We run multi-storey factories and lease the same equipment to other plants. Staff now push stacks of plastic crates between stores, lifts and production lines, often over 10 km a shift. We need an indoor delivery robot that carries a crate stack on a flat deck, finds its own way among people, calls lifts by radio and returns to its charging dock by itself. Staff load it by hand and give orders on a touch screen while standing.

It works in dry, heated halls on smooth floors with lift sills, short ramps and things left lying about. People walk close to it. A stopped or dead robot must not roll away, yet one person must be able to push it clear. The battery and wheels should be replaceable on site.

The crates and docks are already in use. Each crate measures 505 × 365 × 290 mm. Its foot is 470 × 330 mm and 10 mm high, and nests in the crate below.

| Need | Target or limit |
|---|---|
| Robots a year | 600 |
| Load, crates included | 100 kg, three crates high |
| Travel speed, loaded | 1 m/s |
| Work per charge, loaded, level | 8 h |
| Ramp: climb, and hold without power | 5° |
| Step from standstill | 7 mm; 10 mm at a badly levelled lift |
| Stop from 1 m/s, loaded, level | within 0.5 m |
| Length; width with crates | 800 mm; 600 mm at most |
| Turning on the spot | inside a 1,000 mm circle |
| Deck height | 350 mm at most |
| Mass without load | 70 kg at most |
| Middle of screen | 850 to 1,150 mm above floor |
| Emergency stop (ISO 13850) | 600 mm or higher, reachable with crates on |
| Hand force at the screen | 100 N, no lasting bend |
| Dock contacts | 90 and 128 mm above floor, 43.2 V, 5 A |

## Design

**What the brief asks of the structure**

I budget 51 kg for the robot but size drive and brakes for 58 kg, since such budgets grow. Loaded that is 158 kg, or 1,550 N. A 5° ramp pulls back with 1,550 × sin 5° = 135 N. The crate stack is 850 mm high, so its middle lies about 740 mm above the floor. Tipping and grip therefore matter as much as strength.

**Keeping the drive wheels on the floor**

1. *Two driven wheels in the middle, four castors.* The robot then turns about its own centre. Its farthest point, the rear corner, sweeps an 828 mm circle. Car-type steering would need room to manoeuvre in a lift.

2. *Each drive wheel shares a rocker with the castor behind it.* On a rigid base with six wheels, a hollow in the floor takes the weight off the drive wheels. Sprung drive wheels lose too: springs set for the loaded 775 N would lift the 570 N empty robot off its castors. A rocker shares out whatever weight is there. Its pivot lies 118 mm behind the axle, and the trailing castor touches the floor 297 mm behind it. The wheels thus get 179/297 = 60% of the pivots' load. Of the payload, 78% reaches the pivots, so the wheels gain 981 × 0.78 × 0.60 = 460 N on an estimated 315 N empty. That is half the total.

3. *Rocker details.* The arm is 8 mm S355, because the wheel stands 52 mm to its side; I estimate 255 MPa over a 7 mm sill at 1 m/s, still to be tested. It turns on a 12 mm shoulder screw in two lined bushes, 39 mm apart. The wheel stands outside both, so the outer bush takes about 730 N, more than the side's whole 585 N, and the inner one pulls back: 730/(12 × 12) = 5 MPa. Travel is 3.5° each way, ended by rubber buffers. A spring at each heel shifts some of the mast's weight from the front castors to the drive wheels.

**Torque for ramps and sills**

4. *Hub motors, 170 mm over the tyre.* Between battery wall and tyre there are only 86 mm, too little for a motor and gearbox in line. Each hub motor gives 7 N·m rated and 18 N·m peak.
   - Ramp: 135 × 0.085/2 = 5.7 N·m a wheel, which leaves 1.3 N·m for rolling drag.
   - 7 mm sill from rest: 388 N × 33.8 mm = 13 N·m.
   - 10 mm step: 388 N × 40 mm = 15.5 N·m, nearer 17 with the rocker's reaction. That is close to the peak.
   - 1 m/s needs 112 rpm; the motor reaches 250.

5. *Brakes that close without power.* Each gives 16 N·m, or 188 N at the tyre; together they hold 376 N against the ramp's 135 N. A button on the mast opens them straight from the battery while it is held, so that a robot with a dead controller can be pushed.

**A low deck over a tall battery**

6. *The battery stands in a well between the wheels.* 38.4 V × 25 Ah = 960 Wh. On the castor platforms its case would end 270 mm up, 20 mm under the deck frame, with no room for the main board. In the well the case ends at 205 mm. The well's underside clears the floor by 35 mm. One 4 mm steel plate with four bends makes both platforms and the well; gussets and cross ribs stiffen it.

7. *Deck.* A frame of 20 × 20 × 2 mm tube stands on four posts. The crate's foot is 470 mm wide and bears over both side rails, which are 390 mm across. With half the load at mid span, a rail sees 490 × 330/4/725 = 56 MPa. In front, the rails hang on a cross rail that reaches out beyond its posts; there it sees 245 × 95/725 = 32 MPa. A rib under the 2 mm deck plate takes a load set down above it, between the rails: 981 × 350/4/725 = 118 MPa, against 235.

8. *Two low bars and two ears keep the stack in place.* The bars leave the crate's foot 3 mm of play fore and aft, and hold the load 78 mm ahead of the pivots. The further back the load, the sooner pulling away lifts the nose. The drive's ramp is limited to 0.5 m/s². Sideways, the rubber mat's friction alone would have to hold the crates, and their foot is wider than the deck. So the deck plate has a 120 mm ear on each side, which passes through a notch in the shell's rim and is bent up 3 mm beyond the foot's end. A push as great as the load's weight bends it with 981 × 13/80 = 159 MPa, against 235.

**Seeing at ankle height**

9. *One lidar in a slot 111 to 151 mm above the floor.* On top of the mast it would look over pallets and feet. The slot's V-shaped back wall leaves it about 260°. A depth camera under the screen looks 45° down at the floor, and two range sensors look through the nose. The nose backs onto a steel guard, and its opening stays 4 mm clear of the lidar.

10. *Reversing only to dock.* Two line sensors and a rubber safety edge watch the tail.

**Screen, stops and mast**

11. *A single front mast, 150 × 44 mm, of 1.5 mm steel.* A screen on the deck's edge would be too low for someone standing. An open channel with a screwed back lets cables be laid in; a closed tube would have them threaded past every tie. At 100 N on the head, the channel alone sees 100 × 744/1,660 = 45 MPa. A beam and two braces lead this into the front posts.

12. *Stop buttons at 750 mm, facing both sides behind the mast.* Their housing is 120 mm wide, so that each stands 24 mm beyond the mast's edge and shows from ahead. One of 74 mm would hold the switches too, but its buttons would end only 1.5 mm beyond that edge and hardly show. A third sits on the rear panel. All three lie in two series circuits, which cut the drive and the brake current without the computer.

**Dock and wiring**

13. Two copper bars on an insulator face the dock, at 90 and 128 mm. Steel guards behind the skirt take the push. Motor leads leave through the hollow axles and hang in a free bow beside the battery, because the rockers move. Most other harnesses are tied to slotted bars between the posts; those for the head climb inside the mast. Router and aerials sit under the plastic shell, which lets radio through.

**Making 600 a year**

- Steel plates: laser cut, some folded; tenons locate the base's ribs and walls for welding.
- Frame: sawn tube. The rear feet bolt through slots that take up 3 mm each way from the base's bends.
- Large shells: thermoformed ABS. This asks for draft (1° above, 3° on the skirt) and 5.5 mm holes for M4 screws, because shells shrink unevenly. Injection moulds this big would not pay at 600.
- Screen housing and camera hood: injection moulded ABS, with 2.5 mm walls.
- Light channels: extruded. Load stops: sawn from bevelled strip.
- Bought: wheels with brakes, castors, battery, drive, computers, sensors, buttons.

**Assembly and service**

1. Weld and coat base, rockers, frame and mast.
2. Fit buffers, springs and rockers; clamp the wheels from below; fit the castors.
3. Fit the power units, front tray, frame, switch panel, battery and board tray.
4. Slide the skirt on from front and rear; fit the lidar from below.
5. Bolt on the mast; fit camera, screen and mast back.
6. Lower the upper shell over the mast; fit the rear stop button, which stands out through its window; screw down the deck.

For a wheel, take off the deck, unplug and untie its leads and undo four M6 screws; it comes out downward. For the battery, remove the deck (eight screws), the board tray with its plugs, and two straps.

**Check against the brief**

- Load 100 kg: met by calculation for deck and rails, at most 159 MPa against 235; rocker arms to be tested over sills, and the fatigue of their welds has to be worked out.
- 1 m/s: met, 112 rpm of the motor's 250.
- 8 h: to be tested on a new pack, missed on an aged one. At an estimated 120 W, 960 Wh last 8.0 h, with nothing spare for ageing. To last until it is down to 80%, the pack needs at least 960/0.8 = 1,200 Wh, and more if the test, with the scanner fitted, shows over 120 W; how the well can take it has to be worked out.
- 5° ramp: climbing to be tested, as drag may use the last 1.3 N·m; holding met, 376 N against 135 N.
- 7 mm step: to be tested. The torque suffices, 13 of 18 N·m, but the tyre must grip at about 0.45. 10 mm: to be tested, near the motor's peak and at a grip of about 0.6.
- Stop in 0.5 m: to be tested. The brakes allow 0.1 + 1/(2 × 2.4) = 0.31 m, but braking takes weight off the drive wheels. At 1.5 m/s² it would be 0.43 m.
- Size: met, 709 mm long over the safety edge and 505 mm wide over the crates.
- Turning: met, 828 mm. Deck: met, 315 mm.
- Mass: met on the 51 kg budget, and at 58 kg; to be weighed.
- Screen: met, 991 mm.
- Emergency stop: height met by the two on the mast, 750 mm; the rear one, at 240 mm, is an extra for service. Reach to be tested: both show from ahead, 24 mm beyond the mast, but the stack hides them from behind. A stop for that side, at 600 mm or higher, has to be worked out before release.
- 100 N at the screen: to be tested. The mast's channel holds by calculation, 45 MPa against 235; its foot, the beam and the braces are not worked out.
- Dock contacts: heights met; the heat of the charging diodes at 5 A is to be tested.
- Pushing a dead robot clear: the force is to be measured, loaded; missed if the battery has shut itself down.
- Finding its way, calling lifts and docking by itself: not shown. The model has the sensors and the radio, not the software, and the buyer must tell us what signals the lifts take.
- Battery and wheels replaced on site: both come out once screws, plugs and cable ties are undone, but how staff raise the robot for a wheel is still to be settled.

**Weak spots**

- There is no bumper switch in front, and people are detected through the computer, not by a safety-rated scanner, so safety among people is missed. A safety-rated scanner must replace the lidar and open both stop circuits through a safety relay, without the computer; it is larger and needs 24 V, which the robot lacks, so its slot and supply have to be worked out. The risk assessment must settle the rest.
- The empty robot's front castors carry only about 160 N, so pushing the top of the head backward with 160 × 351/999 = 56 N rocks the body into its buffers. So does about 27 kg on the deck's rear edge. By the same estimates, the brief's 100 N at the head doesn't tip the empty robot over its rear castors: even if these trail forward, that takes (160 × 476 + 315 × 243)/999 = 153 N, or about 140 N with the body's lean and the rear castors' own load counted. This is to be tested.
- If the battery has shut itself down, the brakes can be released only once the charging cable is plugged in. The need to push a dead robot clear is then missed. The release button needs a small reserve battery of its own, for 2 × 18 W; its running time has to be worked out.

**What comes next**

1. Draw the scanner, the reserve battery and the high stop for the rear. The model below still lacks them, and I don't release it before they are in.
2. Find room for the larger pack, which the model lacks too. It holds up the series, but not a first robot for testing.

design.py (build123d, millimetres) builds the pieces and their assembly, and ends with product, the parts list, where each made piece names the folder of its shop programs. Its other words: bodies: what moves as one, the first standing still; joins: how the copies of a body hold; joints: a tree, each at 0 in the pose drawn; stops: copies that meet at the end of a range; rolls: how it runs on the floor; springs: their two ends; order: each copy with the way it comes from, and how far; show: about six seconds of the product at work; along: threaded on before the wire is fixed; bends: pressed aside as the other moves; carries: the load of its use; yearly: how many are made in a year; spec: the ratings, loads, sizes and flows of such a product; drives: what moves each axis; tools: tool points with their payload; harnesses: wires and cables with their ends, holds and runs, cut to length. Part 1 of 4:

FILE: design.py
"""Indoor delivery robot for 100 kg: two braked hub wheels on rockers, four castors, a lidar slot, a screen on a mast, and three crates on its deck."""

import functools
import math

from build123d import *


# ---------------------------------------------------------------- sizes
# The front looks toward -y; the origin lies on the floor midway between the drive wheels.
LENGTH, WIDTH, DECK_Z = 700, 470, 315
PAYLOAD_KG = 100
SIDES = (-1, 1)
UP = (Align.CENTER, Align.CENTER, Align.MIN)
DOWN = (Align.CENTER, Align.CENTER, Align.MAX)
HEAVY, THICK, PLATE, SHEET, THIN = 8, 4, 3, 2, 1.5  # the usual gauges of sheet metal
PITCH = {3: 0.5, 4: 0.7, 6: 1, 10: 1.5}  # ISO metric coarse
CLEAR = {3: 3.4, 4: 4.5, 6: 6.6}  # ISO 273 medium
COUNTERSINK = {4: 9, 6: 13.4}  # ISO 10642
CLINCH = {3: (4.2, 6.3, 1.5), 4: (5.4, 7.9, 2), 6: (8.7, 11, 4)}  # self-clinching nut: hole, body, height
WASHER = {4: (9, 4.3, 0.8), 6: (12, 6.4, 1.6)}  # ISO 7089: outside, bore, thickness
LARGE_WASHER = (12, 4.3, 1)  # ISO 7093 M4
LEAD_IN, COAT, GLUE_GAP = 0.5, 0.07, 0.15


def tan(degrees):
    return math.tan(math.radians(degrees))


def sin(degrees):
    return math.sin(math.radians(degrees))


def cos(degrees):
    return math.cos(math.radians(degrees))


def both(*points):
    """Each point, and its twin on the other side of the robot."""
    return [(side * x, *rest) for x, *rest in points for side in SIDES]


def corners(dx, dy, about=(0, 0)):
    return [(about[0] + i * dx / 2, about[1] + j * dy / 2) for j in SIDES for i in SIDES]


# Shells
WALL, UPPER_WALL = 3, 4  # the mean after forming
BOW_R = 2600  # the front's curve in plan
SKIRT_Z, SLOT_Z, TIER_Z = 48, 111, 147  # the skirt's lower edge, the floor of its lidar slot, and its top
SKIRT_R, SKIRT_REAR_R, SKIRT_EDGE_R = 28, 42, 8
SKIRT_DRAFT, NOSE_SLOPE = 3, 14
SEAM_Y, SEAM_GAP = -88, 1  # here the skirt parts: its nose slides off forward, the rest backward
TONGUE, TONGUE_Z = (44, 20), (64, 84.2)  # one on each half
VEE_TIP, VEE_END = (30, -252), (230, -100)  # the slot's back wall leaves the lidar 260 degrees
TIER_OPENING = [(32, -241), (32, -218), (131, -154), (131, -134), (160, -134), (217, -93), (217, 209), (194, 209), (194, 332)]  # half of it
FRONT_STANDOFFS = both((50, -216), (142, -146))
REAR_STANDOFFS = both((204, 219), (204, 308))
STANDOFFS = FRONT_STANDOFFS + REAR_STANDOFFS
SHELL_HOLE = 5.5  # leaves the M4 screws room for the shells' shrinkage
UPPER_Z, UPPER_TOP, UPPER_W, UPPER_FRONT, UPPER_REAR, UPPER_R = TIER_Z + 4, DECK_Z - 2, 466, -345, 346, 40  # it ends above the skirt, so their walls needn't fit
UPPER_DRAFT = 1
RIM_W, RIM_R = 11, 8
RECESS = (UPPER_TOP - UPPER_Z) * tan(UPPER_DRAFT) + RIM_W  # from the shell's foot to its opening for the deck
LEDGE, LEDGE_Z = (30, 60, 8), 305  # blocks glued into the upper shell, and their upper face
LEDGE_X = UPPER_W / 2 - UPPER_WALL - GLUE_GAP - (LEDGE_Z - UPPER_Z) * tan(UPPER_DRAFT) - LEDGE[0] / 2
LEDGE_SCREWS = both((206, -270), (206, 15), (206, 270))
INSERT_L, INSERT_H, INSERT_X, INSERT_Z = 80, 15, 115, 77
LIGHT_L, LIGHT_H, LIGHT_Y, LIGHT_Z = 380, 22, 110, 122
CHANNEL_L, CHANNEL_W, CHANNEL_D, CHANNEL_WALL = 390, 30, 9, 1.5
BAR_L, BAR_W, BAR_T, BAR_DEPTH, LEDS = 380, 20, 1.6, 5.7, 24  # LED bar

# Base
BASE_Z, BELLY_Z = 100, 35  # undersides of the platforms and of the well
FLOOR_Z, WELL_Z = BASE_Z + THICK, BELLY_Z + THICK
BASE_FRONT, BASE_REAR, BASE_HALF = -328, 326, 212
BASE_BOW = [(70, BASE_FRONT), (195, BASE_FRONT + 6), (BASE_HALF, BASE_FRONT + 23)]  # its edge backs the whole nose
GUARD = (120, 44)  # the plate ahead of the lidar, which the nose is pushed home against
PRONG_X = (26, 66)  # two prongs reach back to the tail guards; the dock lead passes between them
WELL_Y, WELL_HALF = 135, 160
BAY_X, BAY_L, BAY_REAR = 108, 126, 88  # each wheel comes out downward through this notch
RIB_X, CROSS_RIB_Y, CROSS_RIB_L, CROSS_RIB_H = 78, 185, 400, 20
GUSSET_END, GUSSET_H, KNEE_X, KNEE_TENON_Y = 295, 57, 154, 160
TENON, TENON_PLAY = 20, 0.4
CHEEK_TENON_Y, GUSSET_TENON_Y, RIB_TENON_X = 70, 260, 150
CHEEK_TOP, CHEEK_FLANGE_W, CHEEK_FLANGE_L, CHEEK_SCREW_X = 214, 29, 214, 97
GROMMET_AT, GROMMET_HOLE, GROMMET_BORE = (0, -208), 25, 19

# Castors, 80 mm plate type
FRONT_CASTORS, REAR_CASTORS = both((160, -260)), both((160, 270))
CASTORS = FRONT_CASTORS + REAR_CASTORS
CASTOR_D, CASTOR_W, CASTOR_TRAIL, CASTOR_HUB, CASTOR_AXLE = 80, 25, 27, 32, 8
CASTOR_PLATE, CASTOR_HOLES, CASTOR_T = (67, 77), (51.5, 61.5), 2.5
CASTOR_RACE, CASTOR_RACE_H = 50, 9
CASTOR_STUDS = [hole for castor in FRONT_CASTORS for hole in corners(*CASTOR_HOLES, castor)]
CASTOR_BOLTS = [hole for castor in REAR_CASTORS for hole in corners(*CASTOR_HOLES, castor)]

# Hub wheels, 6.5 inch
WHEEL_D, TYRE_W, TRACK = 170, 46, 380
AXLE_Z = WHEEL_D / 2
AXLE_D, AXLE_FLATS, AXLE_BORE, AXLE_END = 17, 15, 9, 73
STATOR_R, STATOR_Z, STATOR_L, TEETH = 56, -10, 24, 27
AIR_GAP, MAGNET_T, MAGNETS, YOKE_R, RIM_SEAT_R = 0.5, 3, 30, 63, 71
COVER_Z, COVER_T, COVER_SCREW_R, COVER_SCREWS = -18, 4, 67, 6
BRAKE_R, BRAKE_END, BRAKE_SEAT, DISC_R, DISC_Z, DISC_T, DISC_HEX = 60, -42, -31, 54, -27.8, 3, 42

# Rockers
# Each joins a drive wheel to the castor behind it, so that the drive wheels bear half of the weight, loaded or empty.
# The load stops keep the load's middle 78 ahead of the pivots. With 100 kg the nose then stays down to 1.8 m/s2, or 0.9 up 5 degrees; the servo drive's ramp is set to 0.5.
# From rest, the rated 7 mm sill takes 13 N m a wheel and a friction of 0.45; a lift that stops 10 mm off takes 17 N m and 0.6.
PIVOT, ROCK = (118, 66), 3.5  # y and z; the degrees each way suit the foot and the brow of a 5 degree ramp
ARM_X, ARM_BACK, ARM_LOW, ARM_TOP_Y, ARM_TOP, ARM_ARCH, ARM_FOOT = 138, 122, 47, 86, 142, 162, 40
CARRIER_X, CARRIER_W, CARRIER_H, CARRIER_DROP, AXLE_PLAY = 132.5, 30, 25, 7, 0.1
CAP_L, CAP_T, CAP_SCREWS, CAP_THREAD, CAP_DRILLED = 50, 15, corners(16, 32), 13, 18
PIN_D, PIN_L, PIN_X, PIN_PLAY = 12, 60, 125, 0.5  # ISO 7379 shoulder screw, and where its shoulder seats
BUSH_OD, BUSH_L, BUSH_FLANGE, BUSH_T = 14, 12, 20, 1  # ISO 3547, in an H7 bore
PIVOT_BOSS_D, PIVOT_BOSS_L = 22, PIN_L - HEAVY - 2 * (BUSH_T + PIN_PLAY)
PIVOT_BOSS_X = PIN_X + PIN_PLAY / 2 + BUSH_T
LUG_L, LUG_H, LUG_TENON_Y, INNER_LUG_T = 38, 50, 107, 12  # the inner lug takes the screw's thread
INNER_LUG_X, OUTER_LUG_X = PIN_X - INNER_LUG_T / 2, PIN_X + PIN_L - PIN_PLAY - HEAVY / 2
CASTOR_WINDOW = (74, 90)  # in the base, round each rear castor's pad
BUFFER_D, BUFFER_H, BUFFER_FLOOR, BUFFER_FACE = 25, 10, 4, 22
TOE_BUFFER_H, TOE_BUFFER_WALL = 22, 2  # the hollow buffer under each toe touches it at rest, and is solid at BUFFER_H
SPRING_OD, SPRING_WIRE, SPRING_COILS, SPRING_FREE, SPRING_L = 32, 2.5, 4, 52, 34  # 3.9 N/mm, 70 N under each heel: they shift the mast's weight from the front castors to the drive wheels
SPRING_SEAT = 40
TOE, HEEL = (-80, WELL_Z), (205, FLOOR_Z)  # y and z of the buffers that end the travel
BUFFERS = both((ARM_X, *TOE), (ARM_X, *HEEL))
CARRIER_Z = AXLE_Z - CARRIER_DROP
CARRIER_TOP = CARRIER_Z + CARRIER_H
CAP_Z = AXLE_Z - AXLE_FLATS / 2 - CAP_T

# Frame and deck
MAT_T, DECK_GAP = 3, 1.5
FRAME_TOP = DECK_Z - MAT_T - SHEET
TUBE, TUBE_WALL, TUBE_R = 20, 2, 3
RAIL_X, RAIL_FRONT, RAIL_REAR = 185, -300, 315
RAIL_Z = FRAME_TOP - TUBE / 2
FRONT_POST, REAR_POST = (80, -155), (RAIL_X, 175)
CROSS_RAILS = (FRONT_POST[1], REAR_POST[1], RAIL_REAR - TUBE / 2)
CROSS_L = 2 * RAIL_X - TUBE
DECK_RIB_Y, DECK_RIB_L = 15, CROSS_L - 4  # comes off with the deck, and leaves the battery free
FOOT_L, FOOT_W, FOOT_T, FOOT_SCREW = 64, 30, 6, 23
POST_L = FRAME_TOP - TUBE - FLOOR_Z - FOOT_T
FRONT_FOOT_SCREWS = both(*[(FRONT_POST[0] + k * FOOT_SCREW, FRONT_POST[1]) for k in SIDES])
REAR_FOOT_SCREWS = both(*[(REAR_POST[0], REAR_POST[1] + k * FOOT_SCREW) for k in SIDES])
FOOT_SCREWS = FRONT_FOOT_SCREWS + REAR_FOOT_SCREWS
FOOT_SLOT = (12, 7)  # the front holes locate the frame; the rear slots take up 3 each way from the base's four bends
TAB_L, TAB_W = 17, 24
TAB_HOLE = LEDGE_SCREWS[1][0] - RAIL_X - TUBE / 2
LACING_Z, LACING_PITCH, LACING_SLOT = 252, 9, (4, 6)  # slotted bars that the harnesses are tied to
DECK_SCREWS = both(*[(CROSS_L / 2 - TAB_HOLE, y) for y in (-235, -90, 110, 240)])
PULL, PULL_CUT, PULL_DEPTH, PULL_Y = (100, 42), (92, 34), 22, 270  # a flush grip behind the crates
BEAM_W, BEAM_FRONT = 230, -324
BEAM_L = FRONT_POST[1] - TUBE / 2 - BEAM_FRONT
BRACE_H = 70

# Mast
MAST_W, MAST_D, MAST_Y, MAST_BEND_R = 150, 44, -292, 2
MAST_FOOT, MAST_FOOT_R, MAST_FOOT_T = (214, 62), 8, 6
MAST_BOLTS = corners(184, 36)  # flush and white
MAST_Z = DECK_Z + MAST_FOOT_T
MAST_FRONT_H, MAST_BACK_H, MAST_FLANGE_H = 580, 670, 617
MAST_PAD_T, MAST_PAD_GAP = DECK_Z - FRAME_TOP, 3.5  # the upper shell lifts off past it
CABLE_WAY = (70, 28)
CAMERA_NOTCH = (96, 20)
MAST_FLANGE, MAST_PLAY, MAST_SCREW_Y, MAST_SCREW_Z = 20, 0.3, 9, (70, 325, 580)
HEAD_PLATE_V, HEAD_WINDOW, HEAD_WINDOW_V = (8, 86), (76, 56), 50

# Head: x across, y up its face, z out of its face
HEAD_W, HEAD_H, HEAD_T, HEAD_R, HEAD_LEAN = 204, 160, 38, 16, 25
HEAD_Y, HEAD_Z = -312, 906  # lower edge of its back
HEAD_SPLIT, HEAD_EDGE_R = 26, 5
HEAD_WALL, DRAFT, LIP_W, LIP_H, LIP_PLAY, ROOT_R = 2.5, 1.5, 1.1, 2, 0.2, 0.7
HEAD_RIB, HEAD_RIB_H, HEAD_RIBS = (58, 1.5), 12, both((71, 32), (71, 87), (71, 94))
GLASS, GLASS_T, SCREEN_V, PICTURE = (182, 104), 1.5, 76, (154, 86)
LCD, LCD_T = (164, 97), 5
HEAD_SCREWS = corners(176, 134, (0, HEAD_H / 2))
HEAD_BOLTS = corners(110, 56, (0, HEAD_WINDOW_V))
BOSS_D, PILOT, TOWER_Z = 6, 2.4, 24  # for 2.9 thread-forming screws
TABLET, TABLET_V, TABLET_Z = (110, 54), 125, 10  # the head's computer
TABLET_SCREWS = corners(102, 44)
HOOD_W, HOOD_OUT, HOOD_H, HOOD_Z, HOOD_GAP = 146, 29, 45, 875, 0.6
WINDOW_W, WINDOW_V = 118, (7, 26)
PANE, PANE_T, PANE_V, HOOD_BOSSES = (122, 33), 1.5, -1, both((65, 21))  # the pane laps the window all round
CAMERA, CAMERA_EARS, CAMERA_SCREW_X, CAMERA_DEPTH = (70, 17, 11), 90, 40, 15.5

# Lidar
LIDAR_W, LIDAR_Y, LIDAR_DOME_D = 60, -291, 52
LIDAR_PLAY = 4  # to the nose: more than a bump can shift it
LIDAR_Z, LIDAR_BASE_H, LIDAR_H, LIDAR_SCREWS = 66, 46, 80, corners(36, 44)
LIDAR_BRACKET_SCREWS = corners(100, 20, (0, LIDAR_Y + 18))

# Electrics
BATTERY, PAD, PAD_T = (150, 246, 160), (36, 140), 6  # it stands on rubber, with foam at its sides and ends, and under two straps
BATTERY_Z = WELL_Z + PAD_T
BATTERY_SOCKET = (-55, BATTERY[1] / 2, 142)
STRAP_W, STRAP_Y, CUSHION_L, CUSHION_T, LINER_T, CUSHION_Z = 30, 92, 120, 12, 4, 72  # the foam is squeezed by a quarter to a third
STRAP_SCREWS = corners(2 * CHEEK_SCREW_X, 2 * STRAP_Y)
DRIVE, DRIVE_AT, DRIVE_EARS = (150, 86, 31), (0, 262), corners(100, 96)
FUSE, FUSE_AT, FUSE_EARS = (36, 50, 34), (0, 162), [(0, -31), (0, 31)]
CONTACTOR, CONTACTOR_AT, CONTACTOR_EARS = (36, 62, 42), (100, 262), [(0, -37), (0, 37)]
CONVERTER, CONVERTER_AT, CONVERTER_EARS = (42, 74, 32), (-100, 262), [(0, -43), (0, 43)]
COMPUTER, COMPUTER_AT, COMPUTER_EARS = (120, 120, 44), (-135, -252), corners(100, 130)
ROUTER, ROUTER_AT, ROUTER_EARS = (80, 64, 26), (140, -277), [(0, -37), (0, 37)]
AERIAL_Y, AERIAL_Z = 20, 13
SPEAKER_AT, SPEAKER_SCREWS = (178, -198), corners(42, 42)
EAR_T = 2
RANGER = (36, 13, 9)  # the range sensor behind each insert
STANDOFF_L, TRAY_PILLAR_L, PILLAR_THREAD = TIER_Z - WALL - FLOOR_Z, 50, 10
TRAY_PILLARS, TRAY_INSET = both((24, -235), (124, -146)), 10
CEILING_Z = FLOOR_Z + TRAY_PILLAR_L
TRAY_Z = CEILING_Z + THICK
TRAY_CUT = [(116, -176), (116, -132), (168, -132), (168, -90), (WIDTH, -90), (WIDTH, LENGTH)]  # half of what the front tray leaves free
BOARD_TRAY, BOARD_TRAY_SCREWS = (2 * (RIB_X + CHEEK_FLANGE_W), 150), corners(2 * CHEEK_SCREW_X, 110)
CHEEK_NUTS = BOARD_TRAY_SCREWS + STRAP_SCREWS
BOARD, BOARD_T, BOARD_POST = (180, 124), 1.6, 8
BOARD_HOLES = corners(170, 114) + [(0, -36), (0, 36)]
BOARD_Z = CHEEK_TOP + BOARD_POST
BOARD_PLUGS = {name: (f"J{n}", place) for n, (name, place) in enumerate({
    "battery": (68, 51), "drive": (46, 51), "converter": (-66, 52), "button": (-20, 52), "socket": (-33, 52), "dock": (-46, 52), "stop": (-6, 52), "coil": (25, 52), "can": (10, 52),
    "computer": (-55, -52), "com": (-38, -52), "nose": (-15, -52), "head": (17, -52), "router": (45, -52), "tail 1": (-78, 10), "tail 2": (78, 10),
    "brake 1": (-80, 22), "brake 2": (80, 22), "bms": (62, -52)}.items(), 1)}
PANEL_WINDOW, PANEL_WINDOW_R, PANEL_Z, PANEL_DEPTH = (220, 70), 8, 240, 22
PANEL_SCREWS = [(x, PANEL_Z - FRAME_TOP + TUBE + TAB_HOLE) for x in (-90, 0, 90)]
STOP_STROKE, MAST_STOP_Z, LEGEND_D, LEGEND_T = 5, 750, 60, 0.5  # ISO 13850: 600 or more above the floor, on yellow
STOP_HOUSING = (120, 72, 70)  # behind the mast; a button looks out to each side and stands clear of the mast's edge, to be seen from ahead
RELEASE_L, RELEASE_STROKE = 32, 2  # the brake release, on top of that housing
STOP_HOLE, ROUND_HOLE, BREAKER_CUT = 22.3, 16.2, (28.5, 22)  # IEC 60947-5-1 22 mm; GX16 and 16 mm button; rocker
BREAKER_X, BUTTON_X, SOCKET_X = 75, -48, -82
CONTACT, CONTACT_T, CONTACT_Z, CONTACT_PITCH, CONTACT_SCREW_X = (110, 18), 4, 109, 38, 45
INSULATOR, INSULATOR_T = (2 * PRONG_X[1], 60), 6  # the bars meet the dock before the stop button does
TAIL_GAP, LIVE_GAP = 0.2, 4  # from the tail guards to the skirt's wall, and to the contacts' washers
PRONG_END = LENGTH / 2 - (FLOOR_Z - SKIRT_Z) * tan(SKIRT_DRAFT) - (WALL + TAIL_GAP + THICK) / cos(SKIRT_DRAFT)
EDGE_H, EDGE_D, EDGE_Z, EDGE_WRAP = 14, 9, 58, 55  # the safety edge runs so many degrees round each rear corner, and lies in the dock's recess
EDGE_GLAND, EDGE_GLAND_L, EDGE_HOLE = 10, 6, 10.5
STUD_X, STUD_HOLE, SPACER, RING_T, RING_END = 30, 9, (8, 4.3, 12), 0.75, (17, 0, 1.65)  # each bar's terminal clamps metal only: bar, brass spacer, ring, washer
CONTACT_SCREWS = corners(2 * CONTACT_SCREW_X, CONTACT_PITCH)
CONTACT_STUDS = [(STUD_X, side * CONTACT_PITCH / 2) for side in SIDES]
EARTH_STRAP_X, EARTH_STRAP_Z = -50, 65
MOTOR_TIES, SPEAKER_TIE, MAST_TIES, NOSE_TIES, TAIL_TIES = both((90, 152)), (60, -215), (370, 510, 650, 790), both((62, -243)), both((77, 0))
TIE_MOUNT, TIE_MOUNT_H = 19, 4.5

# Crates
CRATE, CRATE_H, CRATE_FOOT, CRATE_Y, CRATES = (505, 365), 290, 10, 40, 3
CRATE_RIM, CRATE_PILLAR, CRATE_RECESS, CRATE_WALL = 42, 58, 14, 2.5
CRATE_SOLE = [size - 2 * (CRATE_RECESS + CRATE_WALL + 1) for size in CRATE]
LOAD_STOP, LOAD_STOP_BEVEL, LOAD_STOP_PLAY, LOAD_STOP_SCREW_X = (240, 18, 12), 3, 3, 90  # low bars under the crate's flange, ahead of its foot and behind it
LOAD_STOP_Y = (CRATE_SOLE[1] + LOAD_STOP[1]) / 2 + LOAD_STOP_PLAY
DECK_EAR_L, DECK_EAR_X = 120, CRATE_SOLE[0] / 2 + LOAD_STOP_PLAY + SHEET / 2  # the deck plate's ears stand at the ends of the crate's foot


# ---------------------------------------------------------------- places
def on_side(side, y, z):
    """On the skirt's side wall, with z pointing out."""
    return Plane((side * (WIDTH / 2 - (z - SKIRT_Z) * tan(SKIRT_DRAFT)), y, z), (0, side, 0), (side * cos(SKIRT_DRAFT), 0, sin(SKIRT_DRAFT))).location


def on_rear(x, z):
    """On the skirt's rear wall, with z pointing out and y down."""
    return Plane((x, LENGTH / 2 - (z - SKIRT_Z) * tan(SKIRT_DRAFT), z), (1, 0, 0), (0, cos(SKIRT_DRAFT), sin(SKIRT_DRAFT))).location


HEAD = Location((0, HEAD_Y, HEAD_Z), (90 - HEAD_LEAN, 0, 0))
MAST = Location((0, MAST_Y, MAST_Z))
HOOD = Location((0, MAST_Y - MAST_D / 2, HOOD_Z), (90, 0, 0))
SLANT = Location((0, 15.5, 15.5), (45, 0, 0))  # in the hood: the middle of its window, looking 45 degrees down
HOOD_RIM = Plane((0, HOOD_H, HOOD_OUT), (1, 0, 0), (0, cos(HEAD_LEAN), -sin(HEAD_LEAN))).offset(-HOOD_GAP)  # in the hood: its upper edge, under the head
CAMERA_SEAT = HOOD * SLANT * Pos(0, 0, -CAMERA_DEPTH)
PANEL = Plane((0, RAIL_REAR + SHEET, PANEL_Z), (1, 0, 0), (0, 1, 0)).location  # its y points down
STOP_SEAT = Plane((0, MAST_Y + MAST_D / 2, MAST_STOP_Z), (1, 0, 0), (0, 1, 0)).location  # on the mast's back, y down
STOP_FACES = [Plane((side * STOP_HOUSING[0] / 2, 0, STOP_HOUSING[2] / 2), (0, -side, 0), (side, 0, 0)).location for side in SIDES]  # in the housing; their y points to the mast
RELEASE_FACE = Plane((0, -STOP_HOUSING[1] / 2, STOP_HOUSING[2] / 2), (1, 0, 0), (0, -1, 0)).location
STOP_BUTTONS = [PANEL * Rot(0, 0, -90), *[STOP_SEAT * face * Pos(0, 0, LEGEND_T) for face in STOP_FACES]]
LOAD_STOPS = [Pos(0, CRATE_Y + s * LOAD_STOP_Y, DECK_Z - MAT_T) * Rot(0, 0, 90 - 90 * s) for s in SIDES]  # their y points away from the crate
LOAD_STOP_SCREWS = [(s * LOAD_STOP_SCREW_X, stop.position.Y) for stop in LOAD_STOPS for s in SIDES]
EDGE_LEAD = on_rear(TAIL_TIES[1][0], EDGE_Z)
DOCK = on_rear(0, CONTACT_Z)
LIGHTS = [on_side(s, LIGHT_Y, LIGHT_Z) for s in SIDES]
TONGUES = [on_side(s, SEAM_Y, z) for z in TONGUE_Z for s in SIDES]
INSERT_YAW = math.degrees(math.asin(INSERT_X / BOW_R))
INSERT_Y = -LENGTH / 2 + (INSERT_Z - SKIRT_Z) * tan(NOSE_SLOPE) + BOW_R * (1 - cos(INSERT_YAW))
FRONT_INSERTS = [Pos(s * INSERT_X, INSERT_Y, INSERT_Z) * Rot(0, 0, s * INSERT_YAW) * Rot(90 - NOSE_SLOPE, 0, 0) for s in SIDES]
REAR_INSERTS = [on_rear(s * INSERT_X, INSERT_Z) for s in SIDES]
INSERTS = FRONT_INSERTS + REAR_INSERTS
HUBS = [Plane((s * TRACK / 2, 0, AXLE_Z), (0, s, 0), (s, 0, 0)).location for s in SIDES]  # z points outward
PIVOTS = [Plane((0, *PIVOT), (0, 0, s), (s, 0, 0)).location for s in SIDES]  # likewise, from the robot's middle
FLIP = Rot(180, 0, 0)


# ---------------------------------------------------------------- shared sketches
def folded(line, t, r):
    """The section of a sheet t thick whose middle follows line, with square bends of inside radius r."""
    points = [Vector(*p) for p in line]
    ways = [(b - a).normalized() for a, b in zip(points, points[1:])]
    lefts = [Vector(-w.Y, w.X) * t / 2 for w in ways]
    shifts = [lefts[0], *(a + b for a, b in zip(lefts, lefts[1:])), lefts[-1]]
    with BuildSketch() as section:
        Polygon(*[p - s for p, s in zip(points, shifts)], *[p + s for p, s in zip(points, shifts)][::-1], align=None)
        for point, shift, before, after in zip(points[1:], shifts[1:], ways, ways[1:]):
            inward = shift * before.cross(after).Z
            fillet(section.vertices().sort_by_distance(point + inward)[0], r)
            fillet(section.vertices().sort_by_distance(point - inward)[0], r + t)
    return section.sketch


def symmetric(half, r):
    """An outline from its right half, with corners of radius r."""
    with BuildSketch() as outline:
        Polygon(*half, *[(-x, y) for x, y in half[::-1]], align=None)
        fillet(outline.vertices(), r)
    return outline.sketch


def plan(half, front, rear, front_r, rear_r, bow=BOW_R):
    """The robot's outline from above: straight sides and rear, a bowed front."""
    corner = front + bow - math.sqrt(bow**2 - half**2)
    with BuildSketch() as outline:
        with BuildLine():
            ThreePointArc((-half, corner), (0, front), (half, corner))
            Polyline((half, corner), (half, rear), (-half, rear), (-half, corner))
        make_face()
        fillet(outline.vertices().group_by(Axis.Y)[-1], rear_r)
        fillet(outline.vertices().group_by(Axis.Y)[0], front_r)
    return outline.sketch


def upper_plan(inset):
    return plan(UPPER_W / 2 - inset, UPPER_FRONT + inset, UPPER_REAR - inset, UPPER_R - inset, UPPER_R - inset, BOW_R - inset)


def deck_opening():
    return upper_plan(RECESS)


def tier_opening():
    return symmetric(TIER_OPENING, 5)


def lidar_opening():
    with BuildSketch() as opening:
        RectangleRounded(LIDAR_W + 2 * LIDAR_PLAY, LIDAR_W + 2 * LIDAR_PLAY, 4 + LIDAR_PLAY)
    return opening.sketch


def sharp_edges(part):
    faces = [(face, face.edges()) for face in part.faces()]
    normals = [(edge, [face.normal_at(edge @ 0.5) for face, edges in faces if edge in edges]) for edge in part.edges()]
    return [edge for edge, n in normals if len(n) == 2 and n[0].get_angle(n[1]) > 20]


def shifted(points, by):
    return [(x + by[0], y + by[1]) for x, y in points]


BASE_UNIT_SCREWS = shifted(DRIVE_EARS, DRIVE_AT) + shifted([(y, x) for x, y in FUSE_EARS], FUSE_AT) + shifted(CONTACTOR_EARS, CONTACTOR_AT) + shifted(CONVERTER_EARS, CONVERTER_AT)
BASE_TAPPED = [(x, y, FLOOR_Z) for x, y in LIDAR_BRACKET_SCREWS + BASE_UNIT_SCREWS] + BUFFERS
TRAY_NUTS = shifted(COMPUTER_EARS, COMPUTER_AT) + shifted(ROUTER_EARS, ROUTER_AT)


# ---------------------------------------------------------------- shells
@functools.cache
def upper_body(wall=0, below=0):
    """The upper shell's outside as a solid, or with wall the room in it; it runs on below its edge."""
    with BuildPart() as body:
        with BuildSketch(Plane.XY.offset(UPPER_Z - below)):
            add(upper_plan(wall - below * tan(UPPER_DRAFT)))
        extrude(amount=UPPER_TOP - wall - UPPER_Z + below, taper=UPPER_DRAFT)
        fillet(body.faces().sort_by(Axis.Z)[-1].edges(), RIM_R - wall)
    return body.part


def make_upper_shell():
    with BuildPart() as shell:
        add(upper_body())
        add(upper_body(UPPER_WALL, 1), mode=Mode.SUBTRACT)
        with BuildSketch(Plane.XY.offset(UPPER_TOP)):
            add(deck_opening())
        extrude(amount=-RIM_R, mode=Mode.SUBTRACT)
        with Locations((0, CRATE_Y, FRAME_TOP - DECK_GAP)):  # notches for the deck plate's ears
            Box(WIDTH, DECK_EAR_L + 2 * DECK_GAP, RIM_R, align=UP, mode=Mode.SUBTRACT)
        with BuildSketch(Plane(PANEL)):  # window for the switch panel
            RectangleRounded(*PANEL_WINDOW, PANEL_WINDOW_R)
        extrude(amount=50, mode=Mode.SUBTRACT)
    return shell.part


def make_shell_block():
    with BuildPart() as block:
        Box(*LEDGE, align=DOWN)
        with Locations((round(LEDGE_SCREWS[1][0] - LEDGE_X), 0)):
            Hole(SHELL_HOLE / 2)
    return block.part


def skirt_plan(z, wall):
    side = wall + (z - SKIRT_Z) * tan(SKIRT_DRAFT)
    nose = wall / cos(NOSE_SLOPE) + (z - SKIRT_Z) * tan(NOSE_SLOPE)
    return plan(WIDTH / 2 - side, nose - LENGTH / 2, LENGTH / 2 - side, SKIRT_R - wall, SKIRT_REAR_R - side)


@functools.cache
def lower_body(wall=0, below=0):
    """The skirt's outside as a solid, or with wall the room in it."""
    far = (2 * VEE_END[0] - VEE_TIP[0], 2 * VEE_END[1] - VEE_TIP[1])
    half = [(far[0], -LENGTH), far, VEE_TIP]
    with BuildPart() as slot:
        with BuildSketch(Plane.XY.offset(SLOT_Z - wall)) as vee:
            Polygon(*half, *[(-x, y) for x, y in half[::-1]], align=None)
            fillet(vee.vertices().group_by(Axis.Y)[1], 30)
            if wall:
                offset(amount=wall, kind=Kind.INTERSECTION)
        extrude(amount=60, taper=-SKIRT_DRAFT)
        fillet(slot.edges().group_by(Axis.Z)[0].filter_by_position(Axis.Y, VEE_TIP[1] - 1, LENGTH), 3 + wall)
    with BuildPart() as body:
        for z in (SKIRT_Z - below, TIER_Z - wall):
            with BuildSketch(Plane.XY.offset(z)):
                add(skirt_plan(z, wall))
        loft(ruled=True)
        add(slot.part, mode=Mode.SUBTRACT)
        fillet([edge for edge in sharp_edges(body.part) if edge.center().Z > SKIRT_Z + 1], SKIRT_EDGE_R - wall)
    return body.part


@functools.cache
def skirt():
    """Formed and routed in one, before it is parted."""
    with BuildPart() as shell:
        add(lower_body())
        add(lower_body(WALL, 1), mode=Mode.SUBTRACT)
        with BuildSketch(Plane.XY.offset(TIER_Z)):
            add(tier_opening())
            with Locations(STANDOFFS):
                Circle(SHELL_HOLE / 2)
        extrude(amount=5, both=True, mode=Mode.SUBTRACT)
        with BuildSketch(Plane.XY.offset(SLOT_Z)):
            with Locations((0, LIDAR_Y)):
                add(lidar_opening())
        extrude(amount=20, both=True, mode=Mode.SUBTRACT)
        with BuildSketch(*INSERTS):
            SlotOverall(INSERT_L, INSERT_H)
        extrude(amount=2 * WALL, both=True, mode=Mode.SUBTRACT)
        with BuildSketch(*LIGHTS):
            SlotOverall(LIGHT_L, LIGHT_H)
        extrude(amount=2 * WALL, both=True, mode=Mode.SUBTRACT)
        with BuildSketch(DOCK):
            with Locations(CONTACT_SCREWS):
                Circle(CLEAR[4] / 2)
            with Locations(CONTACT_STUDS):
                Circle(STUD_HOLE / 2)
        extrude(amount=2 * WALL, both=True, mode=Mode.SUBTRACT)
        with Locations(EDGE_LEAD):
            Hole(EDGE_HOLE / 2, 2 * WALL)
    return shell.part


def skirt_half(end):
    with BuildPart() as shell:
        add(skirt())
        split(bisect_by=Plane((0, SEAM_Y + end * SEAM_GAP / 2, 0), z_dir=(0, end, 0)))
    return shell.part


def make_nose_shell():
    return skirt_half(-1)


def make_lower_shell():
    return skirt_half(1)


def make_seam_tongue():
    """Glued into one half of the skirt, it slides behind the other's wall."""
    with BuildPart() as tongue:
        with BuildSketch():
            RectangleRounded(*TONGUE, 6)
        extrude(amount=WALL)
    return tongue.part


def oblong_pane(length, height):
    with BuildPart() as pane:
        with BuildSketch():
            SlotOverall(length - 2 * GLUE_GAP, height - 2 * GLUE_GAP)
        extrude(amount=WALL)
    return pane.part


def make_skirt_insert():
    return oblong_pane(INSERT_L, INSERT_H)


def make_light_lens():
    return oblong_pane(LIGHT_L, LIGHT_H)


def channel_outline():
    """The opal profile behind the lens; the LED bar slides into its two grooves."""
    leg, groove = BAR_W / 2 - 1, BAR_W / 2 + 0.15
    half = [(CHANNEL_W / 2, 0), (CHANNEL_W / 2, CHANNEL_WALL), (groove + CHANNEL_WALL, CHANNEL_WALL), (groove + CHANNEL_WALL, CHANNEL_D), (leg, CHANNEL_D),
            (leg, BAR_DEPTH + BAR_T + 0.3), (groove, BAR_DEPTH + BAR_T + 0.3), (groove, BAR_DEPTH), (leg, BAR_DEPTH), (leg, CHANNEL_WALL)]
    return half + [(-x, y) for x, y in half[::-1]]


def make_light_channel():
    with BuildPart() as channel:
        with BuildSketch(Plane.YZ):
            Polygon(*channel_outline(), align=None)
        extrude(amount=CHANNEL_L / 2, both=True)
    return channel.part


def make_contact_insulator():
    with BuildPart() as insulator:
        with BuildSketch():
            RectangleRounded(*INSULATOR, 8)
            with Locations(CONTACT_STUDS):
                Circle(STUD_HOLE / 2, mode=Mode.SUBTRACT)
            with Locations(CONTACT_SCREWS):
                Circle(CLEAR[4] / 2, mode=Mode.SUBTRACT)
        extrude(amount=INSULATOR_T)
    return insulator.part


def make_contact_bar():
    with BuildPart() as bar:
        with BuildSketch():
            RectangleRounded(*CONTACT, 5)
        extrude(amount=CONTACT_T)
        with Locations([(x, 0, CONTACT_T) for x in (-CONTACT_SCREW_X, STUD_X, CONTACT_SCREW_X)]):
            CounterSinkHole(CLEAR[4] / 2, COUNTERSINK[4] / 2, counter_sink_angle=90)
    return bar.part


# ---------------------------------------------------------------- base weldment
def make_base_plate():
    top, low, wall = BASE_Z + THICK / 2, BELLY_Z + THICK / 2, WELL_Y - THICK / 2
    with BuildPart() as base:
        with BuildSketch(Plane.YZ):  # two castor platforms, and the battery well between them
            add(folded([(BASE_FRONT, top), (-wall, top), (-wall, low), (wall, low), (wall, top), (PRONG_END, top)], THICK, THICK))
        extrude(amount=BASE_HALF, both=True)
        with BuildSketch():  # narrow between the wheels, notched for the lidar, with two prongs at the tail
            add(symmetric([(LIDAR_W / 2 + 2, LIDAR_Y + LIDAR_W / 2 + 3), (LIDAR_W / 2 + 2, BASE_FRONT), *BASE_BOW, (BASE_HALF, 5 - CROSS_RIB_Y),
                           (WELL_HALF, -WELL_Y - 10), (WELL_HALF, BAY_REAR), (BASE_HALF, BAY_REAR), (BASE_HALF, BASE_REAR),
                           (PRONG_X[1], BASE_REAR), (PRONG_X[1], PRONG_END), (PRONG_X[0], PRONG_END), (PRONG_X[0], BASE_REAR)], 5))
        extrude(amount=FLOOR_Z, mode=Mode.INTERSECT)
        with BuildSketch():
            for places, d in ((CASTOR_STUDS, 6), (FRONT_FOOT_SCREWS, CLEAR[6]), (STANDOFFS, SHELL_HOLE), (TRAY_PILLARS, CLEAR[4]), (BASE_TAPPED, 4), ([GROMMET_AT], GROMMET_HOLE)):
                with Locations([place[:2] for place in places]):
                    Circle(d / 2)
            with Locations(REAR_FOOT_SCREWS):
                SlotOverall(*FOOT_SLOT, rotation=90)
            with Locations(both((BASE_HALF, 0))):
                RectangleRounded(2 * (BASE_HALF - BAY_X), BAY_L, 8)
            with Locations(REAR_CASTORS):
                RectangleRounded(*CASTOR_WINDOW, 6)
            for x, t in ((INNER_LUG_X, INNER_LUG_T), (OUTER_LUG_X, HEAVY)):
                with Locations(both((x, LUG_TENON_Y))):
                    Rectangle(t + TENON_PLAY, TENON + TENON_PLAY)
            with Locations(corners(2 * RIB_X + PLATE, 2 * CHEEK_TENON_Y) + corners(2 * RIB_X + PLATE, 2 * GUSSET_TENON_Y) + corners(2 * KNEE_X, 2 * KNEE_TENON_Y)):
                Rectangle(PLATE + TENON_PLAY, TENON + TENON_PLAY)
            with Locations(corners(2 * RIB_TENON_X, 2 * CROSS_RIB_Y)):
                Rectangle(TENON + TENON_PLAY, PLATE + TENON_PLAY)
        extrude(amount=FLOOR_Z, mode=Mode.SUBTRACT)
        with Locations(Location((EARTH_STRAP_X, WELL_Y, EARTH_STRAP_Z), (-90, 0, 0))):
            Hole(4 / 2, THICK)
    return base.part


def make_cheek():
    """Walls the battery in, stiffens the well, and carries the battery straps and the board tray on its flange."""
    high, inside, reach = CHEEK_TOP - WELL_Z, WELL_Y - THICK, CHEEK_FLANGE_W
    half = [(CHEEK_TENON_Y - TENON / 2, 0), (CHEEK_TENON_Y - TENON / 2, -PLATE), (CHEEK_TENON_Y + TENON / 2, -PLATE), (CHEEK_TENON_Y + TENON / 2, 0),
            (inside - 5, 0), (inside, 5), (inside, FLOOR_Z - WELL_Z), (CHEEK_FLANGE_L / 2, high - 25), (CHEEK_FLANGE_L / 2, high)]
    with BuildPart() as cheek:
        with BuildSketch(Plane.XZ):
            add(folded([(PLATE / 2, -PLATE), (PLATE / 2, high - PLATE / 2), (reach, high - PLATE / 2)], PLATE, PLATE))
        extrude(amount=inside, both=True)
        with BuildSketch(Plane.YZ):
            Polygon(*half, *[(-y, z) for y, z in half[::-1]], align=None)
            with Locations((0, 110)):
                RectangleRounded(170, 80, 15, mode=Mode.SUBTRACT)
        extrude(amount=reach, mode=Mode.INTERSECT)
        with Locations([(x - RIB_X, y, high) for x, y in CHEEK_NUTS if x > 0]):
            Hole(CLINCH[4][0] / 2, PLATE)
    return cheek.part


def make_gusset():
    long, tenon = GUSSET_END - WELL_Y, GUSSET_TENON_Y - WELL_Y
    with BuildPart() as gusset:
        with BuildSketch():
            Polygon((0, -GUSSET_H), (25, -GUSSET_H), (long, -12), (long, 0), (5, 0), (0, -5), align=None)
            with Locations((tenon, 0)):
                Rectangle(TENON, 2 * PLATE - 1)
            with Locations((CROSS_RIB_Y - WELL_Y, 0)):
                Rectangle(PLATE + TENON_PLAY, 2 * CROSS_RIB_H, mode=Mode.SUBTRACT)
        extrude(amount=PLATE / 2, both=True)
    return gusset.part


def make_knee():
    """Ties the cross rib to the well's wall, in line with a castor."""
    long = CROSS_RIB_Y - PLATE / 2 - WELL_Y
    with BuildPart() as knee:
        with BuildSketch():
            Polygon((0, -GUSSET_H), (10, -GUSSET_H), (long, -CROSS_RIB_H), (long, 0), (5, 0), (0, -5), align=None)
            with Locations((KNEE_TENON_Y - WELL_Y, 0)):
                Rectangle(TENON, 2 * PLATE - 1)
        extrude(amount=PLATE / 2, both=True)
    return knee.part


def make_cross_rib():
    half = [(CROSS_RIB_L / 2 - 40, -CROSS_RIB_H), (CROSS_RIB_L / 2, -10), (CROSS_RIB_L / 2, 0)]
    with BuildPart() as rib:
        with BuildSketch():
            Polygon(*half, *[(-x, y) for x, y in half[::-1]], align=None)
            with Locations(both((RIB_TENON_X, 0))):
                Rectangle(TENON, 2 * PLATE - 1)
        extrude(amount=PLATE / 2, both=True)
    return rib.part


def pivot_lug(bore, t):
    """Welded into the well's rear corner; its origin lies on the pivot."""
    back, low = WELL_Y - THICK - PIVOT[0], WELL_Z - PIVOT[1]
    with BuildPart() as lug:
        with BuildSketch(Plane.YZ):
            Polygon((back - LUG_L, low), (back - 5, low), (back, low + 5), (back, low + LUG_H), (-8, low + LUG_H), (back - LUG_L, low + 15), align=None)
            with Locations((LUG_TENON_Y - PIVOT[0], low)):
                Rectangle(TENON, 2 * PLATE)
            Circle(bore / 2, mode=Mode.SUBTRACT)
        extrude(amount=t / 2, both=True)
    return lug.part


def make_inner_lug():
    return pivot_lug(10, INNER_LUG_T)


def make_outer_lug():
    return pivot_lug(PIN_D, HEAVY)


def make_nose_guard():
    """Bridges the lidar's notch, and leads a bump on the nose into the base."""
    with BuildPart() as guard:
        with BuildSketch():
            RectangleRounded(*GUARD, 4, align=(Align.CENTER, Align.MAX))
        extrude(amount=THICK)
    return guard.part


def make_tail_guard():
    """A T that backs the contact insulator, beside and between the two rows of live nuts, and leads the dock's push into the base."""
    inner, outer = PRONG_X
    clear = LARGE_WASHER[0] / 2 + LIVE_GAP
    with BuildPart() as guard:
        with BuildSketch() as outline:
            with Locations((outer, 0)):
                Rectangle(outer - CONTACT_SCREW_X - clear, INSULATOR[1], align=(Align.MAX, Align.CENTER))
                Rectangle(outer - inner, CONTACT_PITCH - 2 * clear, align=(Align.MAX, Align.CENTER))
            fillet(outline.vertices(), 4)
        extrude(amount=THICK)
    return guard.part


def make_lidar_bracket():
    inner, top = LIDAR_W / 2 + 4, BASE_Z - LIDAR_Z - SHEET / 2
    with BuildPart() as bracket:
        with BuildSketch(Plane.XZ):
            add(folded([(-59, top), (-inner, top), (-inner, -SHEET / 2), (inner, -SHEET / 2), (inner, top), (59, top)], SHEET, SHEET))
        extrude(amount=36, both=True)
        with Locations((0, -LIDAR_W, 0)):  # kept short behind the sloping nose
            Box(3 * LIDAR_W, LIDAR_W + 4, 3 * top, mode=Mode.SUBTRACT)
        with Locations(LIDAR_SCREWS):
            Hole(CLEAR[3] / 2)
        with Locations(shifted(LIDAR_BRACKET_SCREWS, (0, -LIDAR_Y))):
            Hole(CLEAR[4] / 2)
    return bracket.part


def make_battery_strap():
    with BuildPart() as strap:
        with BuildSketch():
            RectangleRounded(BOARD_TRAY[0], STRAP_W, 6)
            with Locations(both((CHEEK_SCREW_X, 0))):
                Circle(CLEAR[4] / 2, mode=Mode.SUBTRACT)
        extrude(amount=THICK)
    return strap.part


def soft_pad(size, t):
    with BuildPart() as pad:
        with BuildSketch():
            RectangleRounded(*size, 4)
        extrude(amount=t)
    return pad.part


def make_battery_pad():
    return soft_pad(PAD, PAD_T)


def make_battery_cushion():
    """Drawn free."""
    return soft_pad((CUSHION_L, STRAP_W), CUSHION_T)


def make_battery_liner():
    return soft_pad((CUSHION_L, STRAP_W), LINER_T)


# ---------------------------------------------------------------- rockers
def stop_face(buffer, degrees):
    """The ends of the rocker's face that lies flat on this buffer after a turn of so many degrees."""
    y, z = buffer
    touch = Vector(PIVOT) + (Vector(y, z + BUFFER_H) - Vector(PIVOT)).rotate(Axis.Z, -degrees)
    return [(end, touch.Y - (end - touch.X) * tan(degrees)) for end in (y - BUFFER_FACE / 2, y + BUFFER_FACE / 2)]


def make_rocker_arm():
    """From its toe over the wheel's axle to the pivot, then in an arch over the spring to the rear castor. Its heel reaches down into the spring."""
    toe, heel = stop_face(TOE, ROCK), stop_face(HEEL, -ROCK)
    notch, pad, castor = (CAP_L + TENON_PLAY) / 2, BASE_Z + HEAVY, REAR_CASTORS[0][1]
    throat, seat = (ARM_BACK, FLOOR_Z + BUFFER_H), FLOOR_Z + SPRING_L
    front, rear = (HEEL[0] + end * SPRING_SEAT / 2 for end in SIDES)
    with BuildPart() as arm:
        with BuildSketch(Plane.YZ) as outline:
            Polygon(*toe, (-notch, AXLE_Z), (-notch, CARRIER_TOP), (notch, CARRIER_TOP), (notch, AXLE_Z), (ARM_BACK - 22, ARM_LOW), (ARM_BACK, ARM_LOW), throat,
                    (front, seat), (heel[0][0], seat), *heel, (heel[1][0], seat), (rear, seat),
                    (castor - ARM_FOOT / 2, pad), (castor + ARM_FOOT / 2, pad), (castor + ARM_FOOT / 2, pad + 12), (rear + 10, ARM_ARCH), (front - 5, ARM_ARCH),
                    (ARM_TOP_Y, ARM_TOP), (-notch - 10, CARRIER_TOP + 15), (toe[0][0], toe[0][1] + 10), align=None)
            fillet(outline.vertices().sort_by_distance(throat)[0], 10)
            with Locations(PIVOT):
                Circle((PIVOT_BOSS_D + TENON_PLAY) / 2, mode=Mode.SUBTRACT)
        extrude(amount=HEAVY / 2, both=True)
    return arm.part


def make_rocker_spring():
    return sleeve(SPRING_OD, SPRING_OD - 2 * SPRING_WIRE, SPRING_L)


def make_pivot_boss():
    with BuildPart() as boss:
        add(sleeve(PIVOT_BOSS_D, BUSH_OD, PIVOT_BOSS_L))
        chamfer(boss.edges().filter_by(GeomType.CIRCLE).group_by(SortBy.RADIUS)[0], BUSH_T)
    return boss.part


def make_castor_pad():
    with BuildPart() as pad:
        with BuildSketch():
            RectangleRounded(*CASTOR_PLATE, 6)
            with Locations(corners(*CASTOR_HOLES)):
                Circle(6 / 2, mode=Mode.SUBTRACT)
        extrude(amount=HEAVY)
    return pad.part


def make_wheel_carrier():
    with BuildPart() as carrier:
        Box(CARRIER_W, CAP_L, CARRIER_H, align=UP)
        Box(CARRIER_W, AXLE_D + AXLE_PLAY, CARRIER_DROP + AXLE_FLATS / 2, align=UP, mode=Mode.SUBTRACT)  # the axle's flat bears on its floor
        with Locations(CAP_SCREWS):
            Cylinder(6 / 2, CAP_THREAD, align=UP, mode=Mode.SUBTRACT)
            Cylinder((6 - PITCH[6]) / 2, CAP_DRILLED, align=UP, mode=Mode.SUBTRACT)
    return carrier.part

def make_axle_cap():
    """Bears on the axle's lower flat and stays 0.5 clear of the carrier, so that its screws squeeze the axle."""
    with BuildPart() as cap:
        Box(CARRIER_W, CAP_L, CAP_T, align=UP)
        with Locations(CAP_SCREWS):
            Hole(CLEAR[6] / 2)
    return cap.part


def sleeve(outside, bore, length):
    with BuildPart() as tube:
        Cylinder(outside / 2, length, align=UP)
        Hole(bore / 2)
    return tube.part


# ---------------------------------------------------------------- frame, trays and deck
def square_tube(length):
    """Along x about its middle."""
    with BuildPart() as tube:
        with BuildSketch(Plane.YZ):
            RectangleRounded(TUBE, TUBE, TUBE_R)
            RectangleRounded(TUBE - 2 * TUBE_WALL, TUBE - 2 * TUBE_WALL, TUBE_R - TUBE_WALL, mode=Mode.SUBTRACT)
        extrude(amount=length / 2, both=True)
    return tube.part


def make_side_rail():
    return square_tube(RAIL_REAR - RAIL_FRONT)


def make_cross_rail():
    return square_tube(CROSS_L)


def make_deck_rib():
    return square_tube(DECK_RIB_L)


def make_post():
    return square_tube(POST_L)


def make_post_foot():
    with BuildPart() as foot:
        with BuildSketch():
            RectangleRounded(FOOT_L, FOOT_W, 6)
            Circle(4, mode=Mode.SUBTRACT)  # vents and drains the post
            with Locations(both((FOOT_SCREW, 0))):
                Circle(6 / 2, mode=Mode.SUBTRACT)
        extrude(amount=FOOT_T)
    return foot.part


def make_frame_tab():
    """Welded to the rails, it takes a screw of the upper shell, the deck or the switch panel."""
    with BuildPart() as tab:
        with BuildSketch() as outline:
            Rectangle(TAB_L, TAB_W, align=(Align.MIN, Align.CENTER))
            fillet(outline.vertices().group_by(Axis.X)[-1], 5)
            with Locations((TAB_HOLE, 0)):
                Circle(4 / 2, mode=Mode.SUBTRACT)
        extrude(amount=THICK)
    return tab.part


def lacing_bar(post):
    length = 2 * post[0] - TUBE
    with BuildPart() as bar:
        with BuildSketch():
            Rectangle(length, TUBE - 2 * TUBE_R)
            with GridLocations(LACING_PITCH, 0, 2 * (length // (2 * LACING_PITCH)), 1):
                Rectangle(*LACING_SLOT, mode=Mode.SUBTRACT)
        extrude(amount=THICK)
    return bar.part


def make_front_lacing_bar():
    return lacing_bar(FRONT_POST)


def make_rear_lacing_bar():
    return lacing_bar(REAR_POST)


def make_mast_beam():
    """A channel that reaches forward over the lidar; its origin lies under the middle of the mast."""
    side, deep = (BEAM_W - PLATE) / 2, TUBE
    with BuildPart() as beam:
        with BuildSketch(Plane.XZ.offset(MAST_Y - BEAM_FRONT)):
            add(folded([(-side, -deep), (-side, -PLATE / 2), (side, -PLATE / 2), (side, -deep)], PLATE, PLATE))
        extrude(amount=-BEAM_L)
        with BuildSketch():
            SlotOverall(*CABLE_WAY)
            with Locations(MAST_BOLTS):
                Circle(CLINCH[6][0] / 2)
            with Locations((0, 75)):
                RectangleRounded(150, 60, 15)
        extrude(amount=-PLATE, mode=Mode.SUBTRACT)
    return beam.part


def make_beam_brace():
    """Leads a push on the mast into a front post."""
    long = BEAM_L - 2
    with BuildPart() as brace:
        with BuildSketch():
            Polygon((0, -BRACE_H), (10, -BRACE_H), (long, -TUBE), (long, 0), (5, 0), (0, -5), align=None)
        extrude(amount=PLATE / 2, both=True)
    return brace.part


def mast_seat(play=0):
    """The mast foot's outline, drawn on toward the front."""
    with BuildSketch() as seat:
        with Locations((0, MAST_Y - MAST_FOOT[1] / 2)):
            RectangleRounded(MAST_FOOT[0] + 2 * play, 2 * (MAST_FOOT[1] + play), MAST_FOOT_R + play)
    return seat.sketch


def make_mast_pad():
    with BuildPart() as pad:
        with BuildSketch() as outline:
            with Locations((0, -MAST_Y)):
                add(mast_seat())
                add(upper_plan(RECESS + MAST_PAD_GAP), mode=Mode.INTERSECT)
            fillet(outline.vertices().group_by(Axis.Y)[0], 2)
            SlotOverall(*CABLE_WAY, mode=Mode.SUBTRACT)
            with Locations(MAST_BOLTS):
                Circle(CLEAR[6] / 2, mode=Mode.SUBTRACT)
        extrude(amount=MAST_PAD_T)
    return pad.part


def deck_layer(t, hole, grip, for_stops):
    """Open round the mast, so that the deck comes off by its eight screws alone."""
    with BuildPart() as layer:
        with BuildSketch() as outline:
            add(upper_plan(RECESS + DECK_GAP))
            add(mast_seat(1), mode=Mode.SUBTRACT)
            fillet(outline.vertices().group_by(Axis.Y)[0], 2)
            with Locations(DECK_SCREWS):
                Circle(hole / 2, mode=Mode.SUBTRACT)
            with Locations((0, PULL_Y)):
                RectangleRounded(*grip, 4, mode=Mode.SUBTRACT)
            add(for_stops, mode=Mode.SUBTRACT)
        extrude(amount=t)
    return layer.part


def make_deck_plate():
    """Its two ears reach out over the shell and are bent up, to hold the crate's foot sideways."""
    with BuildSketch() as nut_holes:
        with Locations(LOAD_STOP_SCREWS):
            Circle(CLINCH[4][0] / 2)
    high = SHEET + LOAD_STOP[2]
    with BuildPart() as plate:
        add(deck_layer(SHEET, 5, PULL_CUT, nut_holes.sketch))
        with BuildSketch(Plane.XZ.offset(-CRATE_Y)):
            add(folded([(-DECK_EAR_X, high), (-DECK_EAR_X, SHEET / 2), (DECK_EAR_X, SHEET / 2), (DECK_EAR_X, high)], SHEET, SHEET))
        extrude(amount=DECK_EAR_L / 2, both=True)
        fillet(plate.edges().filter_by(Axis.X).group_by(Axis.Z)[-1], 8)
    return plate.part


def make_deck_mat():
    with BuildSketch() as windows:
        with Locations([(0, stop.position.Y) for stop in LOAD_STOPS]):
            RectangleRounded(LOAD_STOP[0] + 2, LOAD_STOP[1] + 2, 2)
    return deck_layer(MAT_T, 10, (PULL[0] + 1, PULL[1] + 1), windows.sketch)  # the screws' heads, the pull and the load stops lie sunk in it


def load_stop_outline():
    """Its bevel leads the crate's foot in."""
    half, high = LOAD_STOP[1] / 2, LOAD_STOP[2]
    return [(-half, 0), (half, 0), (half, high), (LOAD_STOP_BEVEL - half, high), (-half, high - LOAD_STOP_BEVEL)]


def make_load_stop():
    with BuildPart() as stop:
        with BuildSketch(Plane.YZ):
            Polygon(*load_stop_outline(), align=None)
        extrude(amount=LOAD_STOP[0] / 2, both=True)
        with Locations(both((LOAD_STOP_SCREW_X, 0, LOAD_STOP[2]))):
            CounterSinkHole(CLEAR[4] / 2, COUNTERSINK[4] / 2, counter_sink_angle=90)
    return stop.part


def make_front_tray():
    """A stiff, light plate: it carries computer, router and speaker out beyond its pillars, and is the lidar slot's ceiling."""
    with BuildPart() as tray:
        with BuildSketch():
            add(upper_plan(TRAY_INSET))
            add(symmetric(TRAY_CUT, 5), mode=Mode.SUBTRACT)
            for places, d in ((TRAY_PILLARS, CLEAR[4]), (TRAY_NUTS + shifted(SPEAKER_SCREWS, SPEAKER_AT), CLINCH[3][0]), ([GROMMET_AT], GROMMET_HOLE)):
                with Locations(places):
                    Circle(d / 2, mode=Mode.SUBTRACT)
            with Locations(SPEAKER_AT):
                with GridLocations(0, 8, 1, 5):
                    SlotOverall(32, 4, mode=Mode.SUBTRACT)
        extrude(amount=THICK)
    return tray.part


def make_board_tray():
    with BuildPart() as tray:
        with BuildSketch():
            RectangleRounded(*BOARD_TRAY, 8)
            with Locations(BOARD_TRAY_SCREWS):
                Circle(CLEAR[4] / 2, mode=Mode.SUBTRACT)
            with Locations(BOARD_HOLES):
                Circle(CLINCH[3][0] / 2, mode=Mode.SUBTRACT)
        extrude(amount=THIN)
    return tray.part


def make_main_board():
    with BuildPart() as board:
        with BuildSketch():
            RectangleRounded(*BOARD, 3)
            with Locations(BOARD_HOLES):
                Circle(3.2 / 2, mode=Mode.SUBTRACT)
        extrude(amount=BOARD_T)
    return board.part


def make_switch_panel():
    """Hangs from the rear rail; its three flanges line the shell's window. Its face lies on z = 0, y points down."""
    side, low, top = PANEL_WINDOW[0] / 2 + 4, PANEL_WINDOW[1] / 2 + 4, PANEL_Z - FRAME_TOP + 2
    out, relief = PANEL_DEPTH - SHEET, 4
    with BuildPart() as panel:
        with BuildSketch(Plane.XZ):
            add(folded([(-side, out), (-side, -SHEET / 2), (side, -SHEET / 2), (side, out)], SHEET, SHEET))
        extrude(amount=low - relief, both=True)
        with BuildSketch(Plane.YZ):
            add(folded([(top, -SHEET / 2), (low, -SHEET / 2), (low, out)], SHEET, SHEET))
        extrude(amount=side - relief, both=True)
        with BuildSketch():
            Circle(STOP_HOLE / 2)
            with Locations((BUTTON_X, 0), (SOCKET_X, 0)):
                Circle(ROUND_HOLE / 2)
            with Locations((BREAKER_X, 0)):
                Rectangle(*BREAKER_CUT)
            with Locations(PANEL_SCREWS):
                Circle(CLEAR[4] / 2)
        extrude(amount=-SHEET, mode=Mode.SUBTRACT)
    return panel.part


# ---------------------------------------------------------------- mast
def make_mast_foot():
    with BuildPart() as foot:
        with BuildSketch():
            RectangleRounded(*MAST_FOOT, MAST_FOOT_R)
            SlotOverall(*CABLE_WAY, mode=Mode.SUBTRACT)
        extrude(amount=MAST_FOOT_T)
        with Locations([(x, y, MAST_FOOT_T) for x, y in MAST_BOLTS]):
            CounterSinkHole(CLEAR[6] / 2, COUNTERSINK[6] / 2, counter_sink_angle=90)
    return foot.part
